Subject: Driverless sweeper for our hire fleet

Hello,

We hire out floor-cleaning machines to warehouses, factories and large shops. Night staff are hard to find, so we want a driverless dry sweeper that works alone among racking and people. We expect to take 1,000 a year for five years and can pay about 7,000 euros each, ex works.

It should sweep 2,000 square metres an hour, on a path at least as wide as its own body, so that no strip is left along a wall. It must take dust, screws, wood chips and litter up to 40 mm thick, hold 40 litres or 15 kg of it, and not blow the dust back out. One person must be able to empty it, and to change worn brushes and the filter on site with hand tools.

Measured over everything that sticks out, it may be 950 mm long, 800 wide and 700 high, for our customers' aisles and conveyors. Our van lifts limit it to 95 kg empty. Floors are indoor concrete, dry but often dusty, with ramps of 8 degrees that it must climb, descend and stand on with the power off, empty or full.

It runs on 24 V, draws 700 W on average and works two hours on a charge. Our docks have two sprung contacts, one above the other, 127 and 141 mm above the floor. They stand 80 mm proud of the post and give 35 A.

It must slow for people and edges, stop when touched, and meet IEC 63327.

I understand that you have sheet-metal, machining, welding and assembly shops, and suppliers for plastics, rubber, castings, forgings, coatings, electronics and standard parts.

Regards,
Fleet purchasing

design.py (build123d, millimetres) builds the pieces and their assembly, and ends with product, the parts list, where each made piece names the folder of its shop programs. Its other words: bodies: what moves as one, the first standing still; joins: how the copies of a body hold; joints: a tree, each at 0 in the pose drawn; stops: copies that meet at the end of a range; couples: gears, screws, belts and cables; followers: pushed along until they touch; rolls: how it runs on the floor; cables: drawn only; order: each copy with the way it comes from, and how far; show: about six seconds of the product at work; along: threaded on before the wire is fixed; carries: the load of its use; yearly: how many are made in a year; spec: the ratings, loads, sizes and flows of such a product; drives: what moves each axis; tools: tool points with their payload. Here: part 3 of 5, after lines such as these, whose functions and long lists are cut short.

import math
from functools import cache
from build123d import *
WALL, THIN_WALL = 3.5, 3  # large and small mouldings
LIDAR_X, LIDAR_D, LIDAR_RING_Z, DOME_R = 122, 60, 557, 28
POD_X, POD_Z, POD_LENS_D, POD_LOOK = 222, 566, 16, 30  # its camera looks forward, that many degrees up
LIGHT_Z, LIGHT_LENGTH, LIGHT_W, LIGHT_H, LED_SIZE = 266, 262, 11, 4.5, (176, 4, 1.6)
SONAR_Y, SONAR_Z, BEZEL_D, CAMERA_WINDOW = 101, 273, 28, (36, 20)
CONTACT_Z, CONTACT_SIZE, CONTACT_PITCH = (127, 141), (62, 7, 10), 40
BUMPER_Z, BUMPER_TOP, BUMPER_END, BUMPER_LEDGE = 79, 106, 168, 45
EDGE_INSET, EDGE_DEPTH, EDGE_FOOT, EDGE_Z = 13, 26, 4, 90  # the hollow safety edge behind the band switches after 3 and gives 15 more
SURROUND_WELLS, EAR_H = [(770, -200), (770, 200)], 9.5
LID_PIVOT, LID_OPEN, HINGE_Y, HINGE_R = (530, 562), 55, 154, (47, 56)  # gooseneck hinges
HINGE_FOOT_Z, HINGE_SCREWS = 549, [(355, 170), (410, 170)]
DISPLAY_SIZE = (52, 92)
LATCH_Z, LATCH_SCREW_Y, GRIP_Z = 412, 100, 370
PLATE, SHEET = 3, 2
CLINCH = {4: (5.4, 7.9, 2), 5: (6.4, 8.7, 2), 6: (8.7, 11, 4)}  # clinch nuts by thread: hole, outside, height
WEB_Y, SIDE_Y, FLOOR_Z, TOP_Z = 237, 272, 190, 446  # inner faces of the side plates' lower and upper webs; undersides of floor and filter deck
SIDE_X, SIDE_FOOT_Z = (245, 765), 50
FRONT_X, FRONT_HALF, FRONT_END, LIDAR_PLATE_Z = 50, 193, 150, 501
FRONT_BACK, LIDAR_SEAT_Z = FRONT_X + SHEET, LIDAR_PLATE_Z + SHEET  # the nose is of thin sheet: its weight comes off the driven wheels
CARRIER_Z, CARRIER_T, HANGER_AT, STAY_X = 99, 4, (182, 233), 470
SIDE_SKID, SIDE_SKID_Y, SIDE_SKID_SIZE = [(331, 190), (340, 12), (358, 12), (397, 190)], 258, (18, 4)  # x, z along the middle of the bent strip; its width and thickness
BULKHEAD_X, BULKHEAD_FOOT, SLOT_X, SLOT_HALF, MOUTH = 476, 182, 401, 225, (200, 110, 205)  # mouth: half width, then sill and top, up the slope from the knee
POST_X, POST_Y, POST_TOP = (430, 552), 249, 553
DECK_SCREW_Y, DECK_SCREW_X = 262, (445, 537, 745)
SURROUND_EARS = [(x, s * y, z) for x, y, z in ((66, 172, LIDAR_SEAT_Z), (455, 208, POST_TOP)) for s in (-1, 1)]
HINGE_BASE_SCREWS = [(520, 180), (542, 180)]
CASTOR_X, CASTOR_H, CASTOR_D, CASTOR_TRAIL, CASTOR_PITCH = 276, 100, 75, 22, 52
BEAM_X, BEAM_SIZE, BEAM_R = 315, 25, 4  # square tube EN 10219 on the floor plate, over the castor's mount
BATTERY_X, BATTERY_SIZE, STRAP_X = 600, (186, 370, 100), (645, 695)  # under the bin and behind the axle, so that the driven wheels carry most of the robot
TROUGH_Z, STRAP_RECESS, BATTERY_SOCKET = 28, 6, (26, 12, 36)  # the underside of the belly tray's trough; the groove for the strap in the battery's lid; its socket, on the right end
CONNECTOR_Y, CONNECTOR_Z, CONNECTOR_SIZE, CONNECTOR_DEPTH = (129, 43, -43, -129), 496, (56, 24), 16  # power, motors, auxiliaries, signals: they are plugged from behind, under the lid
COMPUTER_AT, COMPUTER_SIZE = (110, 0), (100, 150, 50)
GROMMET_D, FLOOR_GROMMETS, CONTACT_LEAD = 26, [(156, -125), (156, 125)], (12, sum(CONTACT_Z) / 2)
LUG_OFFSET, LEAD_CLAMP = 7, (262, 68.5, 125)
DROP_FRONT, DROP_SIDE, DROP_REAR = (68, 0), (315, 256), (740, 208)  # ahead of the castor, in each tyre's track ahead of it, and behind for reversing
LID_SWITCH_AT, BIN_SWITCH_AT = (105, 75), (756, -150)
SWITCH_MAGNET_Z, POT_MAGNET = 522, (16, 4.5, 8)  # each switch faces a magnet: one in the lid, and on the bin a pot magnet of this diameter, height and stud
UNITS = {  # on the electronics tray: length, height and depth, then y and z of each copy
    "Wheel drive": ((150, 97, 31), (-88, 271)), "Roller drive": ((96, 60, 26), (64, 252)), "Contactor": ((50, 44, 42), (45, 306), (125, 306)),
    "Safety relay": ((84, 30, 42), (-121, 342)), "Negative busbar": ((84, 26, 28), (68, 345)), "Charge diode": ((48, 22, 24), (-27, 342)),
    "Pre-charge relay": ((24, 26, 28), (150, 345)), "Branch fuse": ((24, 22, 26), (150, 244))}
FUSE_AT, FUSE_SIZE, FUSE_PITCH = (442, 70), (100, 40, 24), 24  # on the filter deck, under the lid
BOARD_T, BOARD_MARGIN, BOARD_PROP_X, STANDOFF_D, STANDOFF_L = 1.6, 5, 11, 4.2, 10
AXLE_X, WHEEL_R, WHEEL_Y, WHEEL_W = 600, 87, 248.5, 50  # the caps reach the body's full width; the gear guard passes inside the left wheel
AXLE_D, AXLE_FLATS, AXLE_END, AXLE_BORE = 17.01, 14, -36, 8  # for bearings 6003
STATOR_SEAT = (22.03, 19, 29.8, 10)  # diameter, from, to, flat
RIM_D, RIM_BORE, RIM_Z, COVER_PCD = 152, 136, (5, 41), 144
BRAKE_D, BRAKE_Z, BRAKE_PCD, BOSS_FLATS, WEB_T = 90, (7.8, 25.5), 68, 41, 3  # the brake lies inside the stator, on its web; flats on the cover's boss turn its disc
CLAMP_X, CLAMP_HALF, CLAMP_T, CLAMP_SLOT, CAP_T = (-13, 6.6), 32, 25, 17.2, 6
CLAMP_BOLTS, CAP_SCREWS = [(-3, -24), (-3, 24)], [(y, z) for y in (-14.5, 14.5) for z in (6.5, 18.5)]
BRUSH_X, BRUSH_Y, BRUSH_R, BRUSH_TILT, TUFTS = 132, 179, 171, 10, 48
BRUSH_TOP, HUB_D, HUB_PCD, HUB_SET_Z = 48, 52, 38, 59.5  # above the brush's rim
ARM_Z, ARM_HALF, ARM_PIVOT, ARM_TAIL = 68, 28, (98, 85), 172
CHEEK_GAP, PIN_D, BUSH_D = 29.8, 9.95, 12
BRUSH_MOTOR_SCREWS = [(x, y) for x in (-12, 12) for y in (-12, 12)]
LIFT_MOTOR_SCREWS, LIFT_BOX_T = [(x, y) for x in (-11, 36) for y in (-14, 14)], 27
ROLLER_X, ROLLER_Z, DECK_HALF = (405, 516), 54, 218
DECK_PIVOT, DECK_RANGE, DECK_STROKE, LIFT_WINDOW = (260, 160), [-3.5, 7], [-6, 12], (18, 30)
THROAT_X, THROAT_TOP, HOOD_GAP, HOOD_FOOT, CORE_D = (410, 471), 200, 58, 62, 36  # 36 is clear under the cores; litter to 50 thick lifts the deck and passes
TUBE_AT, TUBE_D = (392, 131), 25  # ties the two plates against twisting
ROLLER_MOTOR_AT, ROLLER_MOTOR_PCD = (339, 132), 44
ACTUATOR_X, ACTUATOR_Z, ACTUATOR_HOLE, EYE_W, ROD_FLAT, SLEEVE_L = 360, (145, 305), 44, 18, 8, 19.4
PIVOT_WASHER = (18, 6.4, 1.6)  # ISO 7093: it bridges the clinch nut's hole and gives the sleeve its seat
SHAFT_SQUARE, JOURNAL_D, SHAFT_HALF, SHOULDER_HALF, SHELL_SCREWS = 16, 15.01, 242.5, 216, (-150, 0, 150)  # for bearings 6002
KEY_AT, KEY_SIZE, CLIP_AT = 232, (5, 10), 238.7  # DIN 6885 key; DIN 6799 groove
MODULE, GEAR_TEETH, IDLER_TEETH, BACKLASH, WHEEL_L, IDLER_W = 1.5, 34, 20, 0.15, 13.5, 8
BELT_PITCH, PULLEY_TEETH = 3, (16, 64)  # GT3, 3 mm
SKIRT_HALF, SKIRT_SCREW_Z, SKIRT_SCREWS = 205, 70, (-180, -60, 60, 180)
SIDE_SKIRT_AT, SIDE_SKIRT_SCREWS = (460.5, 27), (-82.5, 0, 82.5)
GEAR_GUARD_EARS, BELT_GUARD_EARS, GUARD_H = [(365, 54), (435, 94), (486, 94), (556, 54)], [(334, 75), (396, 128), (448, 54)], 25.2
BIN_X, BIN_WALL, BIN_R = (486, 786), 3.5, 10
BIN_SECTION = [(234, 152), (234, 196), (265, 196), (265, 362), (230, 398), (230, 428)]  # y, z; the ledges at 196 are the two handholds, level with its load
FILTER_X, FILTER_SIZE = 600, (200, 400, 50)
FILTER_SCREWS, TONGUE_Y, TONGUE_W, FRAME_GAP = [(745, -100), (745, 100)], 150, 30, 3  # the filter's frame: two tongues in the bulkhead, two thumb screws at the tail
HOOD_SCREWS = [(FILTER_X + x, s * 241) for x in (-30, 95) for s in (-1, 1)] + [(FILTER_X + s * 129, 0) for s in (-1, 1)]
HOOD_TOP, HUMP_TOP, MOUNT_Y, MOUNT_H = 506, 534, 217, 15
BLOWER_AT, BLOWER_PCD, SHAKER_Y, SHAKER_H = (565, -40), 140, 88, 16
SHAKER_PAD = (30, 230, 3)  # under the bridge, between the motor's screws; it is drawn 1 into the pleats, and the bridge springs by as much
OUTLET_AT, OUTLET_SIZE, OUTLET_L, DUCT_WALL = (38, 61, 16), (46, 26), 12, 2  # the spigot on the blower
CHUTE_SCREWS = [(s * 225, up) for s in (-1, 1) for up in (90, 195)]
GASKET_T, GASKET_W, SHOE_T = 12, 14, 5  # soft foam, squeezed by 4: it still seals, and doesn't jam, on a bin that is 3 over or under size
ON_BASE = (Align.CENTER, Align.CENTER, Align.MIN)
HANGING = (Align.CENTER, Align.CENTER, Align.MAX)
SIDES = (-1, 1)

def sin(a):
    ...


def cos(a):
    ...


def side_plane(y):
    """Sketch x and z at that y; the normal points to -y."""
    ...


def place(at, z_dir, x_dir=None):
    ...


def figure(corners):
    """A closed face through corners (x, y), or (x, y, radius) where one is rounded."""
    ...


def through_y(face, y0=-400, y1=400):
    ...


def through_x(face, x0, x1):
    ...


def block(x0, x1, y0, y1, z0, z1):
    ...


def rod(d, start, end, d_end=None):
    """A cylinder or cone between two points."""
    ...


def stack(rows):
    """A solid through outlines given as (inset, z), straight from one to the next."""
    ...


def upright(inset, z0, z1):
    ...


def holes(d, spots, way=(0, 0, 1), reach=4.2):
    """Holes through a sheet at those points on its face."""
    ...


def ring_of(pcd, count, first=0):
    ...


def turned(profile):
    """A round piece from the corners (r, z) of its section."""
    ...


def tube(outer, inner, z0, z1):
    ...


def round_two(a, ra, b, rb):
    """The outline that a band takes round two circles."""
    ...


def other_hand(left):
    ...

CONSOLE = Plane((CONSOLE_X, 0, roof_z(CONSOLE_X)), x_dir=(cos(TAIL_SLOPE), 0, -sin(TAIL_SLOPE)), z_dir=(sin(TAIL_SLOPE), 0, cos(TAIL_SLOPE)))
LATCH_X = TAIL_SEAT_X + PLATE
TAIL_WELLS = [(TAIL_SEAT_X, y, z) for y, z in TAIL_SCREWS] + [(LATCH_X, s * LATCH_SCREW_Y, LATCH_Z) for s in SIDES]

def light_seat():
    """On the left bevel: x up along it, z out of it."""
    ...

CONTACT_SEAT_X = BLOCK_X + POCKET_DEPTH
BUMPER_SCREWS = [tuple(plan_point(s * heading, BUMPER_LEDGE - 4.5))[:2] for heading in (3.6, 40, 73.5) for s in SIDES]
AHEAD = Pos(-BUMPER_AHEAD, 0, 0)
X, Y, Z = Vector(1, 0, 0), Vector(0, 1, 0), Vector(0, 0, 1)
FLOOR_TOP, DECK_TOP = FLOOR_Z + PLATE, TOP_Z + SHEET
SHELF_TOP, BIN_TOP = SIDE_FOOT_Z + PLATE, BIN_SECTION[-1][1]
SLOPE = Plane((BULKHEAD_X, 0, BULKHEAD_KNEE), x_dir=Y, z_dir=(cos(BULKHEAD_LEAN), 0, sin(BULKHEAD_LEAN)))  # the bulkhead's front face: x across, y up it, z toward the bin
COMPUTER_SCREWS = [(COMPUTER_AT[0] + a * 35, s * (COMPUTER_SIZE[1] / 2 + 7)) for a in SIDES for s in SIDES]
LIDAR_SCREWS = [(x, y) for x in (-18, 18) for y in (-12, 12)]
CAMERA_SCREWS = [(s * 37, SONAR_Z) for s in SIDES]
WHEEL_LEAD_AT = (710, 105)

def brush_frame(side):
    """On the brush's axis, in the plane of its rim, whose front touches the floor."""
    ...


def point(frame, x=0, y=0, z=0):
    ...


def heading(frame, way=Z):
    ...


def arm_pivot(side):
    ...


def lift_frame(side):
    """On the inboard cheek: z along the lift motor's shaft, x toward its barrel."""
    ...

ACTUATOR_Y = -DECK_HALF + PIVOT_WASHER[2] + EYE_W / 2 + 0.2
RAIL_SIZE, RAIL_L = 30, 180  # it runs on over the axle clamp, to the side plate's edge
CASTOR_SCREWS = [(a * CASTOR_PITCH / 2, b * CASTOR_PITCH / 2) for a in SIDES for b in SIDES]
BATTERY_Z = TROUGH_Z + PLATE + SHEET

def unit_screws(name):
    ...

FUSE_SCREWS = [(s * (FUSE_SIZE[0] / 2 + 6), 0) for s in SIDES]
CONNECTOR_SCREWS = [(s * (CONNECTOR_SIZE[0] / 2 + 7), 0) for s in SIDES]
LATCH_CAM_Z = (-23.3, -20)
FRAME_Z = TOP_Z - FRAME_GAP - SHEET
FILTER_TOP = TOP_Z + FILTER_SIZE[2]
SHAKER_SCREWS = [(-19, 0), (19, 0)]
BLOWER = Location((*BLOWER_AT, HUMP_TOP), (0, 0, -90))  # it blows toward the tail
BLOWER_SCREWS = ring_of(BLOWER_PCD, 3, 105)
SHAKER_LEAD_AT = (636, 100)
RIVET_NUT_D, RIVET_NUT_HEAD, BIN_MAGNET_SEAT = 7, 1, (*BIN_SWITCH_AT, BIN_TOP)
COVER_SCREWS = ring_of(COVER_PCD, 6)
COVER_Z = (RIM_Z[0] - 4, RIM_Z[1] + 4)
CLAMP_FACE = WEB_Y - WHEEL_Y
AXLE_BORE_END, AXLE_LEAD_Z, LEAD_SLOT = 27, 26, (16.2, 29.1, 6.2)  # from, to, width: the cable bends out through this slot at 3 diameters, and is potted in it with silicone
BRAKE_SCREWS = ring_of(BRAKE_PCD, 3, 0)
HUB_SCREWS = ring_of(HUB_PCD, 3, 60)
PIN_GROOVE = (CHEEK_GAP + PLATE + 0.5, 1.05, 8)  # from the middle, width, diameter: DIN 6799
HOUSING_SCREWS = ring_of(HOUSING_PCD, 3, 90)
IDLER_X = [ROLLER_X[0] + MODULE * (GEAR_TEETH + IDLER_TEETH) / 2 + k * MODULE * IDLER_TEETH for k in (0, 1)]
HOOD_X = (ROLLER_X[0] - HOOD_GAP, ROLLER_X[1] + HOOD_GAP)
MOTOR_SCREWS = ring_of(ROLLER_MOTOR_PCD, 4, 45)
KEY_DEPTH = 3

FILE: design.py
def gear_outline(teeth):
    """Involute teeth, 20 degrees; a tooth stands on the x axis."""
    pitch = MODULE * teeth / 2
    base, tip, root = pitch * cos(20), pitch + MODULE, pitch - 1.25 * MODULE
    roll = lambda r: math.sqrt(max(r * r / base ** 2 - 1, 0))
    half = lambda r: math.degrees((math.pi * MODULE / 2 - BACKLASH) / (2 * pitch) + roll(pitch) - math.atan(roll(pitch)) - roll(r) + math.atan(roll(r)))
    at = lambda r, a: Vector(r * cos(a), r * sin(a))
    start, step, edges = root + 0.45 * MODULE, 360 / teeth, []
    radii = [start + (tip - start) * k / 4 for k in range(5)]
    foot = half(start) + math.degrees(0.27 * MODULE / root)
    for a in (k * step for k in range(teeth)):
        up, down = ([at(r, a + s * half(r)) for r in radii] for s in SIDES)
        edges += [Edge.make_line(at(root, a - foot), up[0]), Edge.make_spline(up), Edge.make_three_point_arc(up[-1], at(tip, a), down[-1]), Edge.make_spline(down[::-1]),
                  Edge.make_line(down[0], at(root, a + foot)), Edge.make_line(at(root, a + foot), at(root, a + step - foot))]
    return Face(Wire(edges))


KEYED_BORE, GEAR_HUB, SPACER = 15.04, (25, 4), (22, 15.1)
KEYWAY_W, KEYWAY_TO = 5.06, 9.8  # DIN 6885, D10


def keyed_bore():
    with BuildPart() as bore:
        Cylinder(KEYED_BORE / 2, WHEEL_L, align=ON_BASE)
        add(block(0, KEYWAY_TO, -KEYWAY_W / 2, KEYWAY_W / 2, 0, WHEEL_L))
    return bore.part


@cache
def make_roller_gear():
    with BuildPart() as gear:
        with BuildSketch(Plane.XY.offset(GEAR_HUB[1])):
            add(gear_outline(GEAR_TEETH))
        extrude(amount=WHEEL_L - GEAR_HUB[1])
        Cylinder(GEAR_HUB[0] / 2, GEAR_HUB[1], align=ON_BASE)
        add(keyed_bore(), mode=Mode.SUBTRACT)
    return gear.part


IDLER_BORE = 19.03  # for a bearing 698 in retaining compound


@cache
def make_idler_gear():
    with BuildPart() as gear:
        with BuildSketch():
            add(gear_outline(IDLER_TEETH))
            Circle(IDLER_BORE / 2, mode=Mode.SUBTRACT)
        extrude(amount=IDLER_W)
    return gear.part


STUD_PROFILE = [(7, 0), (7, 8), (5.5, 8), (5.5, 10.5), (4.003, 10.5), (4.003, 16.6), (3, 16.6), (3, 17.35), (4.003, 17.35), (4.003, 18.6), (3.6, 19)]
STUD_THREAD = 7


@cache
def make_idler_stud():
    return turned([(2, 0), *STUD_PROFILE, (0, STUD_PROFILE[-1][1]), (0, STUD_THREAD + 3), (1.65, STUD_THREAD + 2), (1.65, STUD_THREAD), (2, STUD_THREAD)])


@cache
def make_shaft_spacer():
    return tube(*SPACER, 0, WHEEL_L)


SLEEVE_PROFILE, SLEEVE_BORE = [(PIN_D / 2 - 0.4, -SLEEVE_L), (PIN_D / 2, 0.4 - SLEEVE_L), (PIN_D / 2, 0), (8, 0), (8, 2)], 6.2


@cache
def make_pivot_sleeve():
    return turned([(SLEEVE_BORE / 2, -SLEEVE_L), *SLEEVE_PROFILE, (SLEEVE_BORE / 2, 2)])


GUARD_WALL, GUARD_EAR = 2.5, 3  # the gear guard is bedded on sealant and packed with grease
GEAR_GUARD = ((ROLLER_X[0], ROLLER_Z), 32, (ROLLER_X[1], ROLLER_Z), 32)
BELT_GUARD = ((ROLLER_X[0], -ROLLER_Z), 35.5, (ROLLER_MOTOR_AT[0], -ROLLER_MOTOR_AT[1]), 30.5)


def guard_body(shape, wall):
    a, ra, b, rb = shape
    return Solid.make_loft([Pos(0, 0, z) * round_two(a, ra - wall - 0.025 * z, b, rb - wall - 0.025 * z).outer_wire() for z in (-2 * bool(wall), GUARD_H - wall)], ruled=True)


def guard(shape, ears):
    with BuildPart() as cover:
        add(guard_body(shape, 0))
        with BuildSketch():
            with Locations(*ears):
                Circle(12)
        extrude(amount=GUARD_EAR)
        add(guard_body(shape, GUARD_WALL), mode=Mode.SUBTRACT)
        add(holes(3.4, [(*e, 0) for e in ears]), mode=Mode.SUBTRACT)
    return cover.part


def make_gear_guard():
    return guard(GEAR_GUARD, GEAR_GUARD_EARS)


def make_belt_guard():
    return guard(BELT_GUARD, [(x, -z) for x, z in BELT_GUARD_EARS])


# ---------------------------------------------------------------- standard parts
def screw(d, length, head, key, socket_top):
    with BuildPart() as piece:
        add(turned([(0, -length), (d * 0.39, -length), (d / 2, 0.12 * d - length), *head, (0, head[-1][1])]))
        with BuildSketch(Plane.XY.offset(socket_top)):
            RegularPolygon(key / 2, 6, major_radius=False)
        extrude(amount=-0.35 * d, mode=Mode.SUBTRACT)
    return piece.part


@cache
def button_screw(d, length):
    r, h = {3: 2.85, 4: 3.8, 5: 4.75, 6: 5.25, 8: 7}[d], 0.55 * d
    return screw(d, length, [(d / 2, 0), (r, 0), (r, 0.15 * h), (0.75 * r, 0.7 * h), (0.45 * r, h)], 0.6 * d, h)


@cache
def cap_screw(d, length):
    r = {3: 2.75, 4: 3.5, 5: 4.25, 6: 5}[d]
    return screw(d, length, [(d / 2, 0), (r, 0), (r, 0.9 * d), (0.9 * r, d)], 0.8 * d, d)

@cache
def sunk_screw(d, length):
    return screw(d, length, [(d / 2, -0.62 * d), (1.12 * d, 0)], 0.65 * d, 0)


@cache
def set_screw(d, length):
    return screw(d, length, [(d / 2, 0)], 0.5 * d, 0)


@cache
def tapping_screw(length):
    return turned([(0, -length), (0.4, -length), (2.1, 3.4 - length), (2.1, 0), (4, 0), (4, 2), (2.6, 3.5), (0, 3.5)])


@cache
def thumb_screw():
    """DIN 653, M5 x 12; drawn without its knurl."""
    return turned([(0, -12), (2, -12), (2.5, -11.4), (2.5, 0), (9.5, 0), (10, 0.5), (10, 3.5), (9.5, 4), (0, 4)])


@cache
def washer(outer, inner, t):
    return tube(outer, inner, 0, t)


@cache
def nut(d, flats, height):
    with BuildPart() as piece:
        with BuildSketch():
            RegularPolygon(flats / 2, 6, major_radius=False)
            Circle(d / 2, mode=Mode.SUBTRACT)
        extrude(amount=height)
    return piece.part


@cache
def clinch_nut(d):
    shank, outside, height = CLINCH[d]
    return turned([(d / 2, -0.9), (shank / 2, -0.9), (shank / 2, 0), (outside / 2, 0), (outside / 2, height), (d / 2, height)])


@cache
def e_clip(groove, outside, t):
    with BuildPart() as clip:
        with BuildSketch():
            Circle(outside / 2)
            Circle(groove / 2, mode=Mode.SUBTRACT)
            Rectangle(outside, 0.86 * groove, align=(Align.MIN, Align.CENTER), mode=Mode.SUBTRACT)
        extrude(amount=t)
    return clip.part


@cache
def inner_ring(bore, outside, width):
    return tube(bore + 0.32 * (outside - bore), bore, 0, width)


@cache
def outer_ring(bore, outside, width):
    shield, race = (bore + 0.32 * (outside - bore)) / 2 + 0.05, (outside - 0.32 * (outside - bore)) / 2
    return turned([(shield, 0.3), (race, 0.3), (race, 0), (outside / 2, 0), (outside / 2, width), (race, width), (race, width - 0.3), (shield, width - 0.3)])


@cache
def make_standoff():
    return tube(STANDOFF_D, 3, 0, STANDOFF_L)


@cache
def make_magnet():
    return turned([(0, 0), (6, 0), (6, 4), (0, 4)])


def make_bin_magnet():
    d, height, stud = POT_MAGNET
    return turned([(0, -stud), (2, -stud), (2.5, 0.6 - stud), (2.5, 0), (d / 2, 0), (d / 2, height), (0, height)])


@cache
def make_bush():
    return turned([(5, -PLATE), (BUSH_D / 2, -PLATE), (BUSH_D / 2, 0), (9, 0), (9, 1), (5, 1)])


@cache
def make_key():
    with BuildPart() as key:
        with BuildSketch(Plane.YZ):
            SlotOverall(KEY_SIZE[1], KEY_SIZE[0], rotation=90)
        extrude(amount=KEY_SIZE[0])
    return key.part


@cache
def make_rivet_nut():
    return turned([(2.5, -11), (RIVET_NUT_D / 2, -11), (RIVET_NUT_D / 2, 0), (5, 0), (5, RIVET_NUT_HEAD), (2.5, RIVET_NUT_HEAD)])


@cache
def grommet(hole, bore, t=PLATE):
    r, lip = hole / 2, hole / 2 + min(2, hole / 8)
    return turned([(bore / 2, -2), (lip, -2), (lip, 0), (r, 0), (r, t), (lip, t), (lip, t + 2), (bore / 2, t + 2)])


LIP_BACK, LIP_T, LIP_PRESS, LIP_Z, REAR_LIP_Z = 12, 2, 0.7, DECK_PIVOT[1] - 2, DECK_PIVOT[1] + 5  # four lips wipe the deck's throat level with its pivot, where the throat moves least


def hanging_lip(edge, wall):
    """The section of a lip that hangs from the edge of the floor plate's slot and leans on that wall."""
    tip = wall + LIP_PRESS
    return figure([(edge - LIP_BACK, FLOOR_Z), (edge - LIP_BACK, FLOOR_Z - LIP_T), (edge - 1.5, FLOOR_Z - LIP_T), (tip - 1.8, LIP_Z), (tip, LIP_Z + 0.5), (edge, FLOOR_Z)])


def make_throat_seal():
    with BuildPart() as lip:
        add(through_y(hanging_lip(SLOT_X, THROAT_X[0] - SHEET / 2), 2 - DECK_HALF, DECK_HALF - 2))
    return lip.part


SIDE_SEAL_X = (SLOT_X, BULKHEAD_X)


def make_side_seal():
    half = (SIDE_SEAL_X[1] - SIDE_SEAL_X[0]) / 2
    with BuildPart() as lip:
        add(through_x(hanging_lip(-SLOT_HALF, -DECK_HALF - PLATE), -half, half))
    return lip.part


def make_rear_seal():
    """Hangs from the bulkhead's back, as wide as the rear hood."""
    back, top, tip = BULKHEAD_X + SHEET, BULKHEAD_FOOT + LIP_BACK, THROAT_X[1] + SHEET / 2 - LIP_PRESS
    with BuildPart() as lip:
        add(through_y(figure([(back, top), (back, BULKHEAD_FOOT), (tip, REAR_LIP_Z + 0.8), (tip + 1.8, REAR_LIP_Z), (back + LIP_T, BULKHEAD_FOOT - 0.4), (back + LIP_T, top)]), -DECK_HALF, DECK_HALF))
    return lip.part


def make_cable_clamp():
    """A P-clip; the cable runs along x, 5 above the face that it is screwed to."""
    with BuildPart() as clamp:
        add([rod(8.4, (-5, 0, 5), (5, 0, 5)), block(-5, 5, -1, 14, 0, 2)])
        add([rod(6, (-5, 0, 5), (5, 0, 5)), *holes(3.4, [(0, 9, 0)])], mode=Mode.SUBTRACT)
    return clamp.part


@cache
def make_contact_lug():
    with BuildPart() as lug:
        with BuildSketch():
            with Locations((LUG_OFFSET / 2, 0)):
                SlotOverall(LUG_OFFSET + 8, 8)
            Circle(2.15, mode=Mode.SUBTRACT)
        extrude(amount=1)
        add(rod(5.6, (LUG_OFFSET, 0, 1), (LUG_OFFSET, 0, 9)))
    return lug.part


# ---------------------------------------------------------------- bought units: drives
@cache
def make_wheel_stator():
    (_, z, _, flat), web, room = STATOR_SEAT, BRAKE_Z[1], BRAKE_D / 2 + 1
    with BuildPart() as stator:
        with BuildSketch(Plane.XY.offset(13)):  # lamination stack
            Circle(61.4)
            Circle(room, mode=Mode.SUBTRACT)
            with PolarLocations(60, 27):
                Rectangle(6, 2.5, mode=Mode.SUBTRACT)
        extrude(amount=20)
        with BuildSketch(Plane.XY.offset(10)):  # coils
            with PolarLocations(54, 27, 180 / 27):
                Rectangle(10, 8)
        extrude(amount=26)
        add(turned([(11, z), (17, z), (17, web), (room + 1, web), (room + 1, web + WEB_T), (17, web + WEB_T), (17, z + 10), (11, z + 10)]))
        add(block(flat, 12, -5, 5, z, z + 10))
        add([block(-22, 0, -LEAD_SLOT[2] / 2, LEAD_SLOT[2] / 2, z + 2, z + 11), *holes(3.4, [(x, y, web) for x, y in BRAKE_SCREWS])], mode=Mode.SUBTRACT)
    return stator.part


@cache
def make_brake_body():
    """Pressure plate, armature and magnet. Its springs clamp the disc whenever its coil is dead."""
    (z0, z1), pillars = BRAKE_Z, ring_of(BRAKE_D - 6, 3, 60)
    with BuildPart() as body:
        add([tube(BRAKE_D, 56, z0, z0 + 1.4), tube(BRAKE_D, 56, z0 + 3.6, z0 + 5.7), tube(BRAKE_D, 46, z0 + 5.9, z1)])
        add([rod(4.5, (x, y, z0), (x, y, z0 + 7)) for x, y in pillars])
        add([rod(3, (x, y, z1), (x, y, z1 - 7)) for x, y in BRAKE_SCREWS], mode=Mode.SUBTRACT)
    return body.part


@cache
def make_brake_disc():
    z = BRAKE_Z[0]
    with BuildPart() as disc:
        add(turned([(0, z + 0.5), (27, z + 0.5), (27, z + 1.5), (39, z + 1.5), (39, z + 3.5), (27, z + 3.5), (27, z + 5.3), (0, z + 5.3)]))
        with BuildSketch():
            Circle(22.1)
            Rectangle(BOSS_FLATS + 0.1, 50, mode=Mode.INTERSECT)
        extrude(amount=20, mode=Mode.SUBTRACT)
    return disc.part


@cache
def make_wheel_rotor():
    with BuildPart() as rotor:
        add(tube(RIM_BORE - 0.05, 129, 12, 34))
        with BuildSketch(Plane.XY.offset(13)):  # magnets
            with PolarLocations(63.5, 30):
                Rectangle(3, 11)
        extrude(amount=20)
    return rotor.part


@cache
def make_encoder_ring():
    return tube(56, 44.05, 36, 39)


@cache
def make_encoder_head():
    with BuildPart() as head:
        z = BRAKE_Z[1] + WEB_T
        add([block(-14, 14, 23, 38, z, z + 1.6), block(-5, 5, 23, 29, z + 1.6, 35.2)])
    return head.part


@cache
def make_lip_seal():
    return turned([(AXLE_D / 2, 1), (10, 1), (10, 0), (14, 0), (14, 5), (12.5, 5), (12.5, 1.5), (11, 1.5), (10, 4), (AXLE_D / 2, 4)])


@cache
def make_side_brush():  # each tuft is drawn as one blade, and their tips as one rim
    root = 61
    with BuildPart() as brush:
        with BuildSketch(Plane.XZ):
            with BuildLine():
                ThreePointArc((root, BRUSH_TOP - 5), (120, 28), (BRUSH_R, 3))
                Polyline((BRUSH_R, 3), (BRUSH_R, 0), (BRUSH_R - 7, 0))
                ThreePointArc((BRUSH_R - 7, 0), (118, 24.5), (root, BRUSH_TOP - 9.5))
                Line((root, BRUSH_TOP - 9.5), (root, BRUSH_TOP - 5))
            make_face()
        revolve(axis=Axis.Z)
        with BuildSketch():  # the gaps between the tufts close at their splayed tips
            with PolarLocations(0, TUFTS):
                add(figure([(root - 2, -1.8), (BRUSH_R - 17, -6.6), (BRUSH_R - 8, 0), (BRUSH_R - 17, 6.6), (root - 2, 1.8)]))
        extrude(amount=BRUSH_TOP, mode=Mode.SUBTRACT)
        add(turned([(10.2, BRUSH_TOP - 6), (50, BRUSH_TOP - 6), (52, BRUSH_TOP - 13), (root + 1, BRUSH_TOP - 13), (root + 1, BRUSH_TOP - 3), (root - 2, BRUSH_TOP), (10.2, BRUSH_TOP)]))
        add(holes(5.5, [(x, y, BRUSH_TOP - 3) for x, y in HUB_SCREWS]), mode=Mode.SUBTRACT)
    return brush.part


BRUSH_MOTOR_L = 130


@cache
def make_brush_motor():
    with BuildPart() as motor:
        add(turned([(5.05, -2), (10, -2), (10, 0), (22.5, 0), (22.5, 44), (21, 45), (21, 48), (22.5, 49), (22.5, BRUSH_MOTOR_L - 8), (20, BRUSH_MOTOR_L), (0, BRUSH_MOTOR_L), (0, 30), (5.05, 30)]))
        add([rod(4, (x, y, 0), (x, y, 10)) for x, y in BRUSH_MOTOR_SCREWS], mode=Mode.SUBTRACT)
        add(block(2, 14, -7, 7, BRUSH_MOTOR_L, BRUSH_MOTOR_L + 7))  # socket
    return motor.part


def flatted_shaft(d, z0, z1, flat_z0, flat_z1):
    with BuildPart() as shaft:
        add(rod(d, (0, 0, z0), (0, 0, z1)))
        add(block(d / 2 - 0.5, d, -d, d, flat_z0, flat_z1), mode=Mode.SUBTRACT)
    return shaft.part


@cache
def make_brush_motor_shaft():
    return flatted_shaft(9.98, -25, 30, -25, -5)


@cache
def make_lift_motor():
    with BuildPart() as motor:
        with BuildSketch():
            with Locations((13, 0)):
                RectangleRounded(62, 40, 4)
        extrude(amount=-LIFT_BOX_T)
        add(rod(25, (38, 0, -LIFT_BOX_T / 2), (92, 0, -LIFT_BOX_T / 2)))
        add([rod(8.1, (0, 0, -20), (0, 0, 0)), *(rod(3, (x, y, 0), (x, y, -7)) for x, y in LIFT_MOTOR_SCREWS)], mode=Mode.SUBTRACT)
    return motor.part


@cache
def make_lift_motor_shaft():
    return flatted_shaft(7.98, -20, 24, 8, 24)


ROLLER_MOTOR_L = 125


def make_roller_motor():
    with BuildPart() as motor:
        add(turned([(4.05, 2), (12.5, 2), (12.5, 0), (30, 0), (30, 6 - ROLLER_MOTOR_L), (27, -ROLLER_MOTOR_L), (0, -ROLLER_MOTOR_L), (0, -112), (4.05, -112), (4.05, -100), (16.5, -100), (16.5, -16), (4.05, -16)]))
        add([rod(4, (x, y, 0), (x, y, -10)) for x, y in MOTOR_SCREWS], mode=Mode.SUBTRACT)
    return motor.part


def make_roller_rotor():
    with BuildPart() as rotor:
        add(flatted_shaft(7.98, -112, 23, 3, 23))
        add(rod(32, (0, 0, -97), (0, 0, -19)))
    return rotor.part


def pulley_r(teeth):
    return teeth * BELT_PITCH / (2 * math.pi) - 0.38


def pulley_teeth(teeth, z0, z1):
    with BuildPart() as rim:
        with BuildSketch(Plane.XY.offset(z0)):
            Circle(pulley_r(teeth))
            with PolarLocations(pulley_r(teeth) - 0.3, teeth):
                Circle(0.9, mode=Mode.SUBTRACT)
        extrude(amount=z1 - z0)
    return rim.part


def make_motor_pulley():
    with BuildPart() as pulley:
        add(pulley_teeth(PULLEY_TEETH[0], 11, 21))
        add([rod(20, (0, 0, 3.5), (0, 0, 10)), rod(20, (0, 0, 10), (0, 0, 11)), rod(20, (0, 0, 21), (0, 0, 22))])
        add([rod(8, (0, 0, 0), (0, 0, 30)), rod(3, (0, 0, 6.8), (12, 0, 6.8))], mode=Mode.SUBTRACT)
    return pulley.part


def make_roller_pulley():
    with BuildPart() as pulley:
        add(pulley_teeth(PULLEY_TEETH[1], 3.5, WHEEL_L))
        Cylinder(12.5, 4, align=ON_BASE)
        add([keyed_bore(), tube(50, 30, 9, WHEEL_L)], mode=Mode.SUBTRACT)
    return pulley.part


def make_belt():  # drawn without its 110 teeth
    with BuildPart() as belt:
        with BuildSketch():
            for thick, mode in ((1.3, Mode.ADD), (0, Mode.SUBTRACT)):
                add(round_two((ROLLER_X[0], ROLLER_Z), pulley_r(PULLEY_TEETH[1]) + thick, ROLLER_MOTOR_AT, pulley_r(PULLEY_TEETH[0]) + thick), mode=mode)
        extrude(amount=4.5, both=True)
    return belt.part


SHELL_SEAT = 12


@cache
def half_shell():  # each tuft is drawn as a cone
    root = CORE_D / 2 - 2
    with BuildPart() as shell:
        Cylinder(CORE_D / 2, 422)
        add(block(-30, 30, -30, 0.3, -220, 220), mode=Mode.SUBTRACT)
        add(block(-SHAFT_SQUARE / 2 - 0.1, SHAFT_SQUARE / 2 + 0.1, 0, SHAFT_SQUARE / 2, -220, 220), mode=Mode.SUBTRACT)
        add([rod(6, (root * cos(a), root * sin(a), z), ((ROLLER_Z - 0.45) * cos(a), (ROLLER_Z - 0.45) * sin(a), z), 13)
             for row, a in enumerate((22.5, 67.5, 112.5, 157.5)) for z in range(-202 + 9 * (row % 2), 204, 18)])
    return shell.part


@cache
def make_roller_shell():
    with BuildPart() as shell:
        add(half_shell())
        for z in SHELL_SCREWS:
            add([rod(5.5, (0, 0, z), (0, 30, z)), rod(9.5, (0, SHELL_SEAT, z), (0, 30, z))], mode=Mode.SUBTRACT)
    return shell.part


@cache
def make_threaded_shell():
    """Its brass inserts take the three screws that pass through the other half and the shaft."""
    with BuildPart() as shell:
        add(half_shell())
        add([rod(5, (0, 0, z), (0, 30, z)) for z in SHELL_SCREWS], mode=Mode.SUBTRACT)
    return shell.part


ACTUATOR_L = ACTUATOR_Z[1] - ACTUATOR_Z[0]


def eye(z):
    with BuildPart() as lug:
        add(rod(20, (0, -EYE_W / 2, z), (0, EYE_W / 2, z)))
    return lug.part


def make_actuator_case():
    with BuildPart() as case:
        add(turned([(7.1, 32), (9.5, 32), (9.5, 56), (18, 56), (18, ACTUATOR_L - 20), (8, ACTUATOR_L - 20), (8, ACTUATOR_L - 4), (0, ACTUATOR_L - 4), (0, 110), (7.1, 110)]))
        add(eye(ACTUATOR_L))
        add(holes(10, [(0, 0, ACTUATOR_L)], Y, EYE_W), mode=Mode.SUBTRACT)
    return case.part


def make_actuator_rod():
    with BuildPart() as ram:
        add([rod(14, (0, 0, 4), (0, 0, 92)), rod(18, (0, 0, -8), (0, 0, 8))])
        add([block(-10, 10, -ROD_FLAT, -10, -8, 8), *holes(6, [(0, 0, 0)], Y, 10)], mode=Mode.SUBTRACT)
    return ram.part


def make_blower_housing():
    (x, y, z), (width, height) = OUTLET_AT, OUTLET_SIZE
    with BuildPart() as housing:
        add([rod(122, (0, -2, 0), (0, -2, 32)), block(x - width / 2 - 2, x + width / 2 + 2, -2, y, 0, 32)])
        with BuildSketch(side_plane(y)):
            with Locations((x, z)):
                RectangleRounded(width, height, 3)
        extrude(amount=-OUTLET_L)
        add([rod(118, (0, -2, 2), (0, -2, 30)), block(x - width / 2 + 1.5, x + width / 2 - 1.5, -2, y + OUTLET_L, z - height / 2 + 1.5, z + height / 2 - 1.5)], mode=Mode.SUBTRACT)
        add(rod(56, (0, 0, 32), (0, 0, 41)))  # motor
        add([rod(26, (a, b, 0), (a, b, 3)) for a, b in BLOWER_SCREWS])
        add([rod(58, (0, 0, 0), (0, 0, 2)), rod(8.1, (0, 0, 30), (0, 0, 39)), *holes(4.5, [(a, b, 0) for a, b in BLOWER_SCREWS])], mode=Mode.SUBTRACT)
    return housing.part


def make_blower_impeller():
    with BuildPart() as impeller:
        add(turned([(30, 3.5), (52, 3.5), (52, 5), (30, 5)]))
        add(turned([(0, 16), (14, 16), (20, 27), (52, 27), (52, 28.5), (4, 28.5), (4, 39), (0, 39)]))
        with BuildSketch(Plane.XY.offset(5)):
            with PolarLocations(40, 9):
                Rectangle(24, 1.5, rotation=40)
        extrude(amount=22)
    return impeller.part


def make_shaker_motor():
    with BuildPart() as motor:
        add(block(-25, 25, -12, 12, 0, 4))
        add(rod(27, (0, -22, SHAKER_H), (0, 22, SHAKER_H)))
        add([rod(3.3, (0, -22, SHAKER_H), (0, 0, SHAKER_H)), *holes(3.4, [(x, y, 0) for x, y in SHAKER_SCREWS])], mode=Mode.SUBTRACT)
    return motor.part


def make_shaker_weight():
    with BuildPart() as weight:
        add(rod(24, (0, -34, SHAKER_H), (0, -24, SHAKER_H)))
        add(block(-20, 20, -40, 0, SHAKER_H + 3, 40), mode=Mode.SUBTRACT)
        add(rod(3.2, (0, -34, SHAKER_H), (0, 0, SHAKER_H)))
    return weight.part


@cache
def make_rubber_mount():
    return turned([(0, -6), (2, -6), (2, 0), (7.5, 0), (7.5, MOUNT_H), (2, MOUNT_H), (2, MOUNT_H - 6), (0, MOUNT_H - 6)])


def make_filter():
    length, width, height = FILTER_SIZE
    with BuildPart() as element:
        Box(length, width, height, align=ON_BASE)
        Box(length - 18, width - 18, height, align=ON_BASE, mode=Mode.SUBTRACT)
        pleats = [(-191 + 382 * k / 48, 3 if k % 2 else height - 5) for k in range(49)]
        add(through_x(figure(pleats + [(y, z + 3) for y, z in pleats[::-1]]), 9 - length / 2, length / 2 - 9))
    return element.part


def make_castor_plate():
    with BuildPart() as plate:
        with BuildSketch(Plane.XY.offset(CASTOR_H)):
            RectangleRounded(CASTOR_PITCH + 20, CASTOR_PITCH + 20, 8)
            with Locations(*CASTOR_SCREWS):
                Circle(3.3, mode=Mode.SUBTRACT)
        extrude(amount=-3)
        add(turned([(0, 97), (24, 97), (24, 91), (6, 91), (6, 84.9), (12, 84.9), (12, 82), (0, 82)]))
    return plate.part


def make_castor_fork():
    r = CASTOR_D / 2
    with BuildPart() as fork:
        add(tube(50, 12.1, 85, 91))
        for s in SIDES:
            add(through_y(figure([(-19, 86), (19, 86), (CASTOR_TRAIL + 12, r - 11, 10), (CASTOR_TRAIL - 8, r - 11, 10)]), s * 13, s * 16))
        add(rod(8, (CASTOR_TRAIL, -18, r), (CASTOR_TRAIL, 18, r)))
    return fork.part


def make_castor_wheel():
    r = CASTOR_D / 2
    return turned([(4.05, -12.9), (10, -12.9), (10, -7), (26, -7), (26, -12), (r, -12, 5), (r, 12, 5), (26, 12), (26, 7), (10, 7), (10, 12.9), (4.05, 12.9)])


# ---------------------------------------------------------------- bought units: hinges and latch
NECK_ANGLE, NECK_HALF, HINGE_T = 255, 4.5, 5


def about_pivot(r, a):
    return LID_PIVOT[0] + r * cos(a), LID_PIVOT[1] + r * sin(a)


@cache
def make_left_hinge_base():
    (x, z), y = LID_PIVOT, -HINGE_Y - HINGE_T - 0.1
    stop = about_pivot(20, NECK_ANGLE - LID_OPEN - math.degrees(math.asin((NECK_HALF + 3) / 20)))
    with BuildPart() as base:
        add(block(504, POST_X[1] - 2, y, -190, POST_TOP, POST_TOP + 3))
        add(through_y(figure([(504, POST_TOP), (x + 9, POST_TOP), (x + 9, z + 8, 7), (504, z + 7, 5)]), y - 8, y))
        add([rod(6, (a, y, b), (a, -HINGE_Y + 1, b)) for a, b in ((x, z), stop)])
        add(holes(4.5, [(a, -b, POST_TOP) for a, b in HINGE_BASE_SCREWS]), mode=Mode.SUBTRACT)
    return base.part


@cache
def make_left_hinge_arm():
    (x, z), (inner, outer), foot = LID_PIVOT, HINGE_R, HINGE_SCREWS[0][0]
    with BuildPart() as arm:
        with BuildSketch(side_plane(-HINGE_Y)):
            with Locations(LID_PIVOT):
                Circle(outer)
                Circle(inner, mode=Mode.SUBTRACT)
            add(figure([LID_PIVOT, about_pivot(100, 188), about_pivot(100, NECK_ANGLE + 5)]), mode=Mode.INTERSECT)
            with Locations(Location(LID_PIVOT, NECK_ANGLE)):
                Rectangle(inner + 4, 2 * NECK_HALF, align=(Align.MIN, Align.CENTER))
                Circle(7)
                Circle(3.03, mode=Mode.SUBTRACT)
            add(figure([(foot - 9, HINGE_FOOT_Z - 3), (x - inner - 3, HINGE_FOOT_Z - 3), (x - inner - 3, HINGE_FOOT_Z + 5), (foot - 9, HINGE_FOOT_Z + 5)]))
        extrude(amount=HINGE_T)
        add(block(foot - 9, HINGE_SCREWS[1][0] + 9, -HINGE_Y, -HINGE_SCREWS[1][1] - 8, HINGE_FOOT_Z - 3, HINGE_FOOT_Z))
        add(holes(4.5, [(a, -b, HINGE_FOOT_Z) for a, b in HINGE_SCREWS]), mode=Mode.SUBTRACT)
    return arm.part


def make_right_hinge_base():
    return other_hand(make_left_hinge_base())


def make_right_hinge_arm():
    return other_hand(make_left_hinge_arm())


def make_latch_housing():
    return turned([(6.05, -19), (9.5, -19), (9.5, 0), (13, 0), (11.5, 3), (6.05, 3)])


def make_latch_barrel():
    with BuildPart() as barrel:
        add([rod(12, (0, 0, LATCH_CAM_Z[1]), (0, 0, 3)), block(-4, 4, -4, 4, LATCH_CAM_Z[0] + 0.2, 0)])
        add([block(-1, 1, -5, 5, 0, 3), rod(5, (0, 0, -24), (0, 0, -14))], mode=Mode.SUBTRACT)
    return barrel.part


def make_latch_cam():
    with BuildPart() as cam:
        with BuildSketch(Plane.XY.offset(LATCH_CAM_Z[0])):
            with Locations((16, 0)):
                SlotOverall(48, 16)
            Rectangle(8.05, 8.05, mode=Mode.SUBTRACT)
        extrude(amount=LATCH_CAM_Z[1] - LATCH_CAM_Z[0])
    return cam.part


# ---------------------------------------------------------------- bought units: sensors and electrics
def make_lidar_body():
    top = LIDAR_RING_Z - LIDAR_SEAT_Z
    with BuildPart() as body:
        add(turned([(0, 0), (LIDAR_D / 2, 0), (LIDAR_D / 2, top - 2), (DOME_R + 0.5, top), (0, top)]))
        add(rod(12, (0, 0, -12), (0, 0, 0)))  # M12 socket
        add([rod(3, (x, y, 0), (x, y, 7)) for x, y in LIDAR_SCREWS], mode=Mode.SUBTRACT)
    return body.part


def make_lidar_dome():
    with BuildPart() as dome:
        Sphere(DOME_R)
        split(bisect_by=Plane.XY)
    return dome.part


def make_pod_camera():
    return turned([(0, -18), (POD_LENS_D / 2 - 0.05, -18), (POD_LENS_D / 2 - 0.05, 2, 1.5), (5, 2), (4.5, 1), (0, 2)])


def make_front_camera():
    with BuildPart() as camera:
        add([block(-30, 30, -14, 14, -22, 0), block(-42, 42, -6, 6, -3, 0)])
        with BuildSketch():
            RectangleRounded(CAMERA_WINDOW[0] - 2, CAMERA_WINDOW[1] - 2, 3)
        extrude(amount=14.5)
        add(turned([(0, 14), (7, 14), (7, 16), (5.5, 16), (5, 15), (0, 16)]))
        add(holes(3.4, [(y, 0, 0) for y, _ in CAMERA_SCREWS]), mode=Mode.SUBTRACT)
    return camera.part


SENSOR_L = 38


@cache
def barrel_sensor():
    """M12 x 1; its face looks along z."""
    return turned([(0, -SENSOR_L - 6), (4, -SENSOR_L - 6), (4, -SENSOR_L), (6, -SENSOR_L), (6, -0.5), (5.5, 0), (0, 0)])


def make_switch_strip():
    heel, top = EDGE_INSET + EDGE_DEPTH, CARRIER_Z + CARRIER_T - 0.4
    with BuildPart() as hollow:
        add(AHEAD * upright(EDGE_INSET + 6, EDGE_Z + 2, top - 2))
        add(AHEAD * upright(heel - 2, 0, 200), mode=Mode.SUBTRACT)
    with BuildPart() as edge:
        add(AHEAD * stack([(EDGE_INSET, EDGE_Z), (EDGE_INSET, top - 2.6), (EDGE_INSET + 2.4, top)]))
        add([AHEAD * upright(heel, CARRIER_Z, 200), AHEAD * upright(heel + EDGE_FOOT, 0, 200), hollow.part], mode=Mode.SUBTRACT)  # its foot lies under the carrier
        add(block(BUMPER_END - 20, 900, -400, 400, 0, 200), mode=Mode.SUBTRACT)
    return edge.part


@cache
def make_led_strip():
    with BuildPart() as leds:
        Box(*LED_SIZE, align=ON_BASE)
    return leds.part


BATTERY = Pos(BATTERY_X + BATTERY_SIZE[0] / 2, 0, BATTERY_Z)


def make_battery():
    (_, length, height), middle = BATTERY_SIZE, BATTERY.position.X
    with BuildPart() as pack:
        Box(*BATTERY_SIZE, align=ON_BASE)
        fillet(pack.edges(), 5)
        add(block(STRAP_X[0] - middle - 2, STRAP_X[1] - middle + 2, -length, length, height - STRAP_RECESS, height), mode=Mode.SUBTRACT)
        add([block(-45, 45, s * (length / 2 - 18), s * length, 28, 50) for s in SIDES], mode=Mode.SUBTRACT)  # a grip in each end
        with Locations((WHEEL_LEAD_AT[0] - middle, length / 2, WHEEL_LEAD_AT[1] - BATTERY_Z)):  # power and signal socket, in line with the grommet
            Box(*BATTERY_SOCKET, align=(Align.CENTER, Align.MIN, Align.CENTER))
    return pack.part


def make_computer():
    length, width, height = COMPUTER_SIZE
    with BuildPart() as case:
        Box(length, width, height, align=ON_BASE)
        with Locations((0, 0, height)):
            with GridLocations(1, 9, 1, 15):
                Box(length, 5, 10, align=HANGING, mode=Mode.SUBTRACT)
        Box(length - 14, width + 28, 2, align=ON_BASE)
        add(block(-2, 44, -60, 60, height - 10, height + 3))  # sockets
        add(holes(4.5, [(x - COMPUTER_AT[0], y, 0) for x, y in COMPUTER_SCREWS]), mode=Mode.SUBTRACT)
    return case.part


def tray_unit(name):
    """A case on a foot, with its terminals on the front."""
    length, height, depth = UNITS[name][0]
    with BuildPart() as case:
        Box(length, height, depth - 6, align=ON_BASE)
        with Locations((0, height / 2 - 8, depth - 6)):
            with GridLocations(12, 1, int(length // 12), 1):
                Box(10, 12, 6, align=ON_BASE)
        Box(length + 24, min(height, 30), 3, align=ON_BASE)
        add(holes(4.5, [(x, y, 0) for x, y in unit_screws(name)]), mode=Mode.SUBTRACT)
    return case.part


@cache
def make_panel_connector():  # socket and plug are drawn as one
    with BuildPart() as shell:
        with BuildSketch(Plane.XY.offset(-CONNECTOR_DEPTH)):
            RectangleRounded(*CONNECTOR_SIZE, 2)
        extrude(amount=2 * CONNECTOR_DEPTH)
        with BuildSketch():
            RectangleRounded(CONNECTOR_SIZE[0] + 26, CONNECTOR_SIZE[1] + 6, 4)
            with Locations(*CONNECTOR_SCREWS):
                Circle(2.25, mode=Mode.SUBTRACT)
        extrude(amount=3)
    return shell.part


def make_fuse_block():  # four shrouded terminals on its front
    length, height, depth = FUSE_SIZE
    with BuildPart() as case:
        Box(length, height, depth, align=ON_BASE)
        with Locations((0, height / 2 + 3, depth / 2)):
            with GridLocations(FUSE_PITCH, 1, 4, 1):
                Box(14, 6, 14)
        Box(length + 24, 30, 3, align=ON_BASE)
        add(holes(4.5, [(x, y, 0) for x, y in FUSE_SCREWS]), mode=Mode.SUBTRACT)
    return case.part


def panel_device(head):
    """For a 22.3 cut-out, M22 x 1."""
    return turned([(0, -27), (9, -27), (9, -18), (11, -18), (11, 0), (14.5, 0), (14.5, 3), *head, (0, head[-1][1])])


def make_stop_button():
    return panel_device([(9, 3), (9, 10), (19, 10), (19, 15), (12, 19)])


def make_reset_button():
    return panel_device([(11, 3), (11, 5), (9, 5.5)])


def make_main_switch():
    return panel_device([(10, 3), (9.5, 8)])


def make_charging_socket():
    return panel_device([(13, 3), (13, 10), (11, 12)])


def make_display():
    with BuildPart() as display:
        with BuildSketch():
            RectangleRounded(DISPLAY_SIZE[0] + 14, DISPLAY_SIZE[1] + 14, 4)
        extrude(amount=2.5)
        with BuildSketch():
            RectangleRounded(DISPLAY_SIZE[0] - 1, DISPLAY_SIZE[1] - 1, 2)
        extrude(amount=-11)
    return display.part


# ---------------------------------------------------------------- where the copies stand; left ones come first
HERE, FLIP = Location(), Rot(180, 0, 0)


def facing(way, spots):
    """Screws whose heads look that way."""
    return [place(spot, way) for spot in spots]


def on(frames, spots=((0, 0),), z=0, turn=HERE):
    return [frame * Pos(x, y, z) * turn for frame in frames for x, y in spots]


def level(z, spots, way=Z):
    return facing(way, [(x, y, z) for x, y in spots])


def outward(side, y, x, z):
    """On a side wall: z out of the robot, y up."""
    return place((x, side * y, z), Y * side, X * -side)


def set_screw_at(frames, flat, length, z):
    return [frame * place((flat + length, 0, z), X) for frame in frames]


def sensor_nuts(sensor, front, t):
    """One on each side of a sheet whose near face lies that far behind the sensor's."""
    return [sensor * Pos(0, 0, -front), sensor * Pos(0, 0, -front - t) * FLIP]


WHEELS = [place((AXLE_X, s * WHEEL_Y, WHEEL_R), Y * s, X) for s in SIDES]
COVERS = [w * at for w in WHEELS for at in (Pos(0, 0, COVER_Z[0]), Pos(0, 0, COVER_Z[1]) * FLIP)]
CLAMPS = on(WHEELS, z=CLAMP_FACE - CLAMP_T)
CAPS = [c * place((AXLE_FLATS / 2, 0, 0), X, Y) for c in CLAMPS]
BRUSHES = [brush_frame(s) for s in SIDES]
BRUSH_MOTORS, LIFTS = on(BRUSHES, z=ARM_Z + PLATE), [lift_frame(s) for s in SIDES]
PINS = [place(arm_pivot(s), Y, X) for s in SIDES]
CAMS = [place(point(lift, z=17.8), Y, -heading(BRUSHES[0], X)) for lift in LIFTS]
DECK_OUT, HOUSING_TOP = DECK_HALF + PLATE, DECK_HALF + PLATE + 4
ROLLERS = [place((x, 0, ROLLER_Z), Y, X) * Rot(0, 0, k * 180 / GEAR_TEETH) for k, x in enumerate(ROLLER_X)]
ROLLER_ENDS = [r * turn for r in ROLLERS for turn in (FLIP, HERE)]  # front left, front right, rear left, rear right
HOUSINGS = [outward(s, DECK_OUT, x, ROLLER_Z) for x in ROLLER_X for s in SIDES]
IDLERS = [outward(-1, DECK_OUT, x, ROLLER_Z) for x in IDLER_X]
ROLLER_MOTOR = outward(1, DECK_HALF, *ROLLER_MOTOR_AT)

ACTUATOR = Pos(ACTUATOR_X, ACTUATOR_Y, ACTUATOR_Z[0])
PIVOT_SEATS = [*(outward(s, DECK_OUT, *DECK_PIVOT) for s in SIDES), place((ACTUATOR_X, -DECK_HALF, ACTUATOR_Z[1]), Y)]  # the deck's two pivots and the actuator's eye
SLEEVES = on(PIVOT_SEATS, z=PIVOT_WASHER[2] + SLEEVE_L)
SLEEVES.insert(2, place((ACTUATOR_X, ACTUATOR_Y - ROD_FLAT - SLEEVE_L, ACTUATOR_Z[0]), -Y))  # the pin that the deck hangs on
SIDE_SKIRTS = [place((SIDE_SKIRT_AT[0], s * DECK_HALF, SIDE_SKIRT_AT[1]), Y * -s, X * s) for s in SIDES]
SKIRTS = [place((x + s * SHEET / 2, 0, SKIRT_SCREW_Z), X * s, Y * s) for x, s in zip(HOOD_X, SIDES)]
CASTOR, SHAKER = Pos(CASTOR_X, 0, 0), Pos(FILTER_X, SHAKER_Y, FILTER_TOP + PLATE)
LATCH, LIDAR, PANEL = place((LATCH_X, 0, LATCH_Z), X, Z), Pos(LIDAR_X, 0, LIDAR_SEAT_Z), CONSOLE.location
LIGHTS = [place(*(Vector(v.X, -s * v.Y, v.Z) for v in (light_seat().origin, light_seat().z_dir, light_seat().x_dir))) for s in SIDES]
CONTACTS = [place((CONTACT_SEAT_X, 0, z), -X, Y) for z in CONTACT_Z]
SONAR_X, DROP_NOSE, LID_SWITCH_NOSE, BIN_SWITCH_NOSE, NUT_H = 39, 10, 14, 7, 6
SONARS = facing(-X, [(SONAR_X, s * SONAR_Y, SONAR_Z) for s in SIDES])
DROPS = facing(-Z, [(*DROP_FRONT, CARRIER_Z - DROP_NOSE), *((x, s * y, z - DROP_NOSE) for (x, y), z in ((DROP_SIDE, FLOOR_Z - PLATE), (DROP_REAR, SIDE_FOOT_Z)) for s in SIDES)])
LID_SWITCH, BIN_SWITCH = place((*LID_SWITCH_AT, LIDAR_SEAT_Z + LID_SWITCH_NOSE), Z), place((*BIN_SWITCH_AT, TOP_Z - BIN_SWITCH_NOSE), -Z)
CLAMP_SEAT = outward(1, LEAD_CLAMP[1] - 5, LEAD_CLAMP[0], LEAD_CLAMP[2])
SURROUND_SEATS = [Pos(x, y, z + EAR_H) for x, y, z in SURROUND_EARS] + level(DECK_TOP + THIN_WALL, SURROUND_WELLS)

PLACES = {
    # frame
    "Bumper hanger": [outward(s, HANGER_AT[1], HANGER_AT[0], (FLOOR_Z + CARRIER_Z + CARRIER_T) / 2) for s in SIDES],
    "Floor beam": [place((BEAM_X, 0, FLOOR_TOP + BEAM_SIZE / 2), Y, X)],
    "Sill stay": [place((STAY_X, 0, 0), X * s, Y * s) for s in SIDES],
    "Side skid": [Pos(0, s * SIDE_SKID_Y, 0) for s in SIDES],
    "Side seal": [Pos(sum(SIDE_SEAL_X) / 2, 0, 0) * Rot(0, 0, a) for a in (0, 180)],
    "Cable clamp": [CLAMP_SEAT], "Cable clamp screw": on([CLAMP_SEAT], [(0, 9)], 2),
    "Bin rail": [Location((SIDE_X[1] - 5 - RAIL_L / 2, s * WEB_Y, BIN_SECTION[0][1]), (a, 0, 0)) for s, a in zip(SIDES, (-90, 180))],
    **{name: [Pos(0, s * (BRUSH_Y + k * (CHEEK_GAP + PLATE / 2)), 0) for s in SIDES] for name, k in (("Brush cheek", -1), ("Outer cheek", 1))},
    "Grommet": [*level(FLOOR_Z, FLOOR_GROMMETS), *(outward(s, WEB_Y, *WHEEL_LEAD_AT) for s in SIDES)],
    "Nose grommet": [place((FRONT_X, *CONTACT_LEAD), X)], "Actuator grommet": [Pos(ACTUATOR_X, ACTUATOR_Y, FLOOR_Z)],
    "Castor plate": [CASTOR], "Castor fork": [CASTOR], "Castor wheel": [place((CASTOR_X + CASTOR_TRAIL, 0, CASTOR_D / 2), Y)],
    "Castor screw": on([CASTOR], CASTOR_SCREWS, CASTOR_H - 3, FLIP),
    # wheels
    **dict.fromkeys(("Wheel axle", "Wheel stator", "Encoder head", "Encoder ring", "Wheel rim", "Wheel rotor", "Tyre", "Wheel ring", "Wheel cap", "Brake body", "Brake disc"), WHEELS),
    "Brake screw": on(WHEELS, BRAKE_SCREWS, BRAKE_Z[1] + WEB_T),
    "Wheel cover": COVERS, "Wheel cover screw": on(COVERS, COVER_SCREWS, 0, FLIP), "Lip seal": COVERS[::2],
    **dict.fromkeys(("Wheel bearing inner", "Wheel bearing outer"), on(COVERS, z=5)),
    "Axle clamp": CLAMPS, "Clamp bolt": on(CLAMPS, CLAMP_BOLTS, CLAMP_T + PLATE), "Axle cap": CAPS, "Axle cap screw": on(CAPS, CAP_SCREWS, CAP_T),
    # side brushes
    "Side brush": BRUSHES, "Brush arm": BRUSHES, "Brush hub": on(BRUSHES, z=BRUSH_TOP), "Brush screw": on(BRUSHES, HUB_SCREWS, BRUSH_TOP - 6, FLIP),
    "Hub set screw": set_screw_at(BRUSHES, 4.49, 6, HUB_SET_Z),
    "Brush motor": BRUSH_MOTORS, "Brush motor shaft": BRUSH_MOTORS, "Brush motor screw": on(BRUSHES, BRUSH_MOTOR_SCREWS, ARM_Z, FLIP),
    "Arm pin": PINS, "Arm bush": [p * turn * Pos(0, 0, -CHEEK_GAP) for p in PINS for turn in (HERE, FLIP)],
    "Arm clip": [p * turn * Pos(0, 0, PIN_GROOVE[0]) for p in PINS for turn in (FLIP, HERE)],
    "Lift motor": LIFTS, "Lift motor shaft": [place(lift.position, heading(lift), heading(BRUSHES[0], X)) for lift in LIFTS],
    "Lift motor screw": on(LIFTS, LIFT_MOTOR_SCREWS, PLATE),
    "Lift cam": CAMS, "Cam set screw": set_screw_at(on(CAMS, turn=Rot(0, 0, 180)), 3.49, 8, 0),
    # roller deck
    "Gear plate": [side_plane(-DECK_HALF - PLATE / 2).location], "Belt plate": [side_plane(DECK_HALF + PLATE / 2).location],
    "Front flap": SKIRTS[:1], "Rear skirt": SKIRTS[1:], "Skirt strip": on(SKIRTS, z=SHEET), "Skirt screw": on(SKIRTS, [(x, 0) for x in SKIRT_SCREWS], 2 * SHEET),
    "Side skirt": SIDE_SKIRTS, "Side strip": on(SIDE_SKIRTS, z=SHEET), "Side skirt screw": on(SIDE_SKIRTS, [(x, 0) for x in SIDE_SKIRT_SCREWS], 2 * SHEET),
    "Deck tube": [place((TUBE_AT[0], 0, TUBE_AT[1]), Y)],
    "Roller shaft": ROLLERS, "Roller shell": ROLLERS, "Threaded shell": on(ROLLERS, turn=Rot(0, 0, 180)), "Shell screw": [r * place((0, SHELL_SEAT, z), Y) for r in ROLLERS for z in SHELL_SCREWS],
    "Bearing housing": HOUSINGS, "Housing screw": on(HOUSINGS, HOUSING_SCREWS, 4),
    **dict.fromkeys(("Roller bearing inner", "Roller bearing outer"), on(ROLLER_ENDS, z=SHOULDER_HALF)),
    "Key": on(ROLLER_ENDS[:3], [(JOURNAL_D / 2 - KEY_DEPTH, 0)], KEY_AT), "Roller clip": on(ROLLER_ENDS, z=CLIP_AT),
    "Roller gear": on(ROLLER_ENDS[::2], z=HOUSING_TOP), "Roller pulley": on(ROLLER_ENDS[1:2], z=HOUSING_TOP), "Shaft spacer": on(ROLLER_ENDS[3:], z=HOUSING_TOP),
    "Idler stud": IDLERS, "Idler screw": on(IDLERS, z=-PLATE, turn=FLIP), "Idler clip": on(IDLERS, z=STUD_PROFILE[5][1]),
    "Idler gear": [at * Location((0, 0, 9.5), (0, 0, a)) for at, a in zip(IDLERS, (180 / IDLER_TEETH, 0))],
    **dict.fromkeys(("Idler bearing inner", "Idler bearing outer"), on(IDLERS, z=10.5)),
    **dict.fromkeys(("Roller motor", "Roller rotor", "Motor pulley"), [ROLLER_MOTOR]),
    "Roller motor screw": on([ROLLER_MOTOR], MOTOR_SCREWS, PLATE), "Pulley set screw": set_screw_at([ROLLER_MOTOR], 3.49, 6, 6.8),
    "Belt": [side_plane(DECK_HALF + 15.5).location], "Gear guard": [side_plane(-DECK_OUT).location], "Belt guard": [place((0, DECK_OUT, 0), Y, X)],
    "Guard screw": [outward(s, DECK_OUT + GUARD_EAR, *ear) for s, ears in zip(SIDES, (GEAR_GUARD_EARS, BELT_GUARD_EARS)) for ear in ears],
    "Actuator case": [ACTUATOR], "Actuator rod": [ACTUATOR], "Deck bush": [outward(s, WEB_Y + PLATE, *DECK_PIVOT) for s in SIDES],
    "Pivot washer": PIVOT_SEATS, "Pivot sleeve": SLEEVES, "Pivot screw": on(SLEEVES, z=2),
    # bin and air path
    "Chute": [SLOPE.location], "Chute screw": on([SLOPE.location], CHUTE_SCREWS, SHEET),
    "Mouth gasket": on([SLOPE.location], [(0, sum(MOUTH[1:]) / 2)], SHEET),
    "Deck screw": [Pos(x, s * DECK_SCREW_Y, DECK_TOP + PLATE * (x < POST_X[1])) for s in SIDES for x in DECK_SCREW_X],
    **{name: [Pos(FILTER_X, 0, z)] for name, z in (("Filter", TOP_Z), ("Filter seat", FRAME_Z + SHEET), ("Filter gasket", FRAME_Z - GASKET_T), ("Seal shoe", BIN_TOP))},
    "Filter screw": level(FRAME_Z, FILTER_SCREWS, -Z), "Frame spacer": level(FRAME_Z + SHEET, FILTER_SCREWS), "Hood screw": level(DECK_TOP + THIN_WALL, HOOD_SCREWS),
    "Rubber mount": level(DECK_TOP, [(FILTER_X, s * MOUNT_Y) for s in SIDES]), "Bridge screw": level(DECK_TOP + MOUNT_H + PLATE, [(FILTER_X, s * MOUNT_Y) for s in SIDES]),
    "Shaker motor": [SHAKER], "Shaker weight": [SHAKER], "Shaker screw": on([SHAKER], SHAKER_SCREWS, 4), "Shaker pad": [Pos(FILTER_X, 0, FILTER_TOP - SHAKER_PAD[2])],
    "Hood grommet": [Pos(*SHAKER_LEAD_AT, HUMP_TOP - THIN_WALL)],
    "Blower housing": [BLOWER], "Blower impeller": [BLOWER], "Blower screw": on([BLOWER], BLOWER_SCREWS, 3),
    "Rivet nut": facing(X, [(BIN_X[1], y, z) for _, y, z in TAIL_WELLS]) + [Pos(*BIN_MAGNET_SEAT)], "Bin magnet": on([Pos(*BIN_MAGNET_SEAT)], z=RIVET_NUT_HEAD),
    **{name: on(facing(X, wells), z=THIN_WALL) for name, wells in (("Tail screw", TAIL_WELLS[:4]), ("Latch plate screw", TAIL_WELLS[4:]))},
    **dict.fromkeys(("Latch housing", "Latch barrel", "Latch cam"), [LATCH]), "Latch nut": on([LATCH], z=-PLATE, turn=FLIP), "Latch screw": on([LATCH], z=LATCH_CAM_Z[0], turn=FLIP),
    # covers
    "Bumper screw": level(BUMPER_TOP, BUMPER_SCREWS),
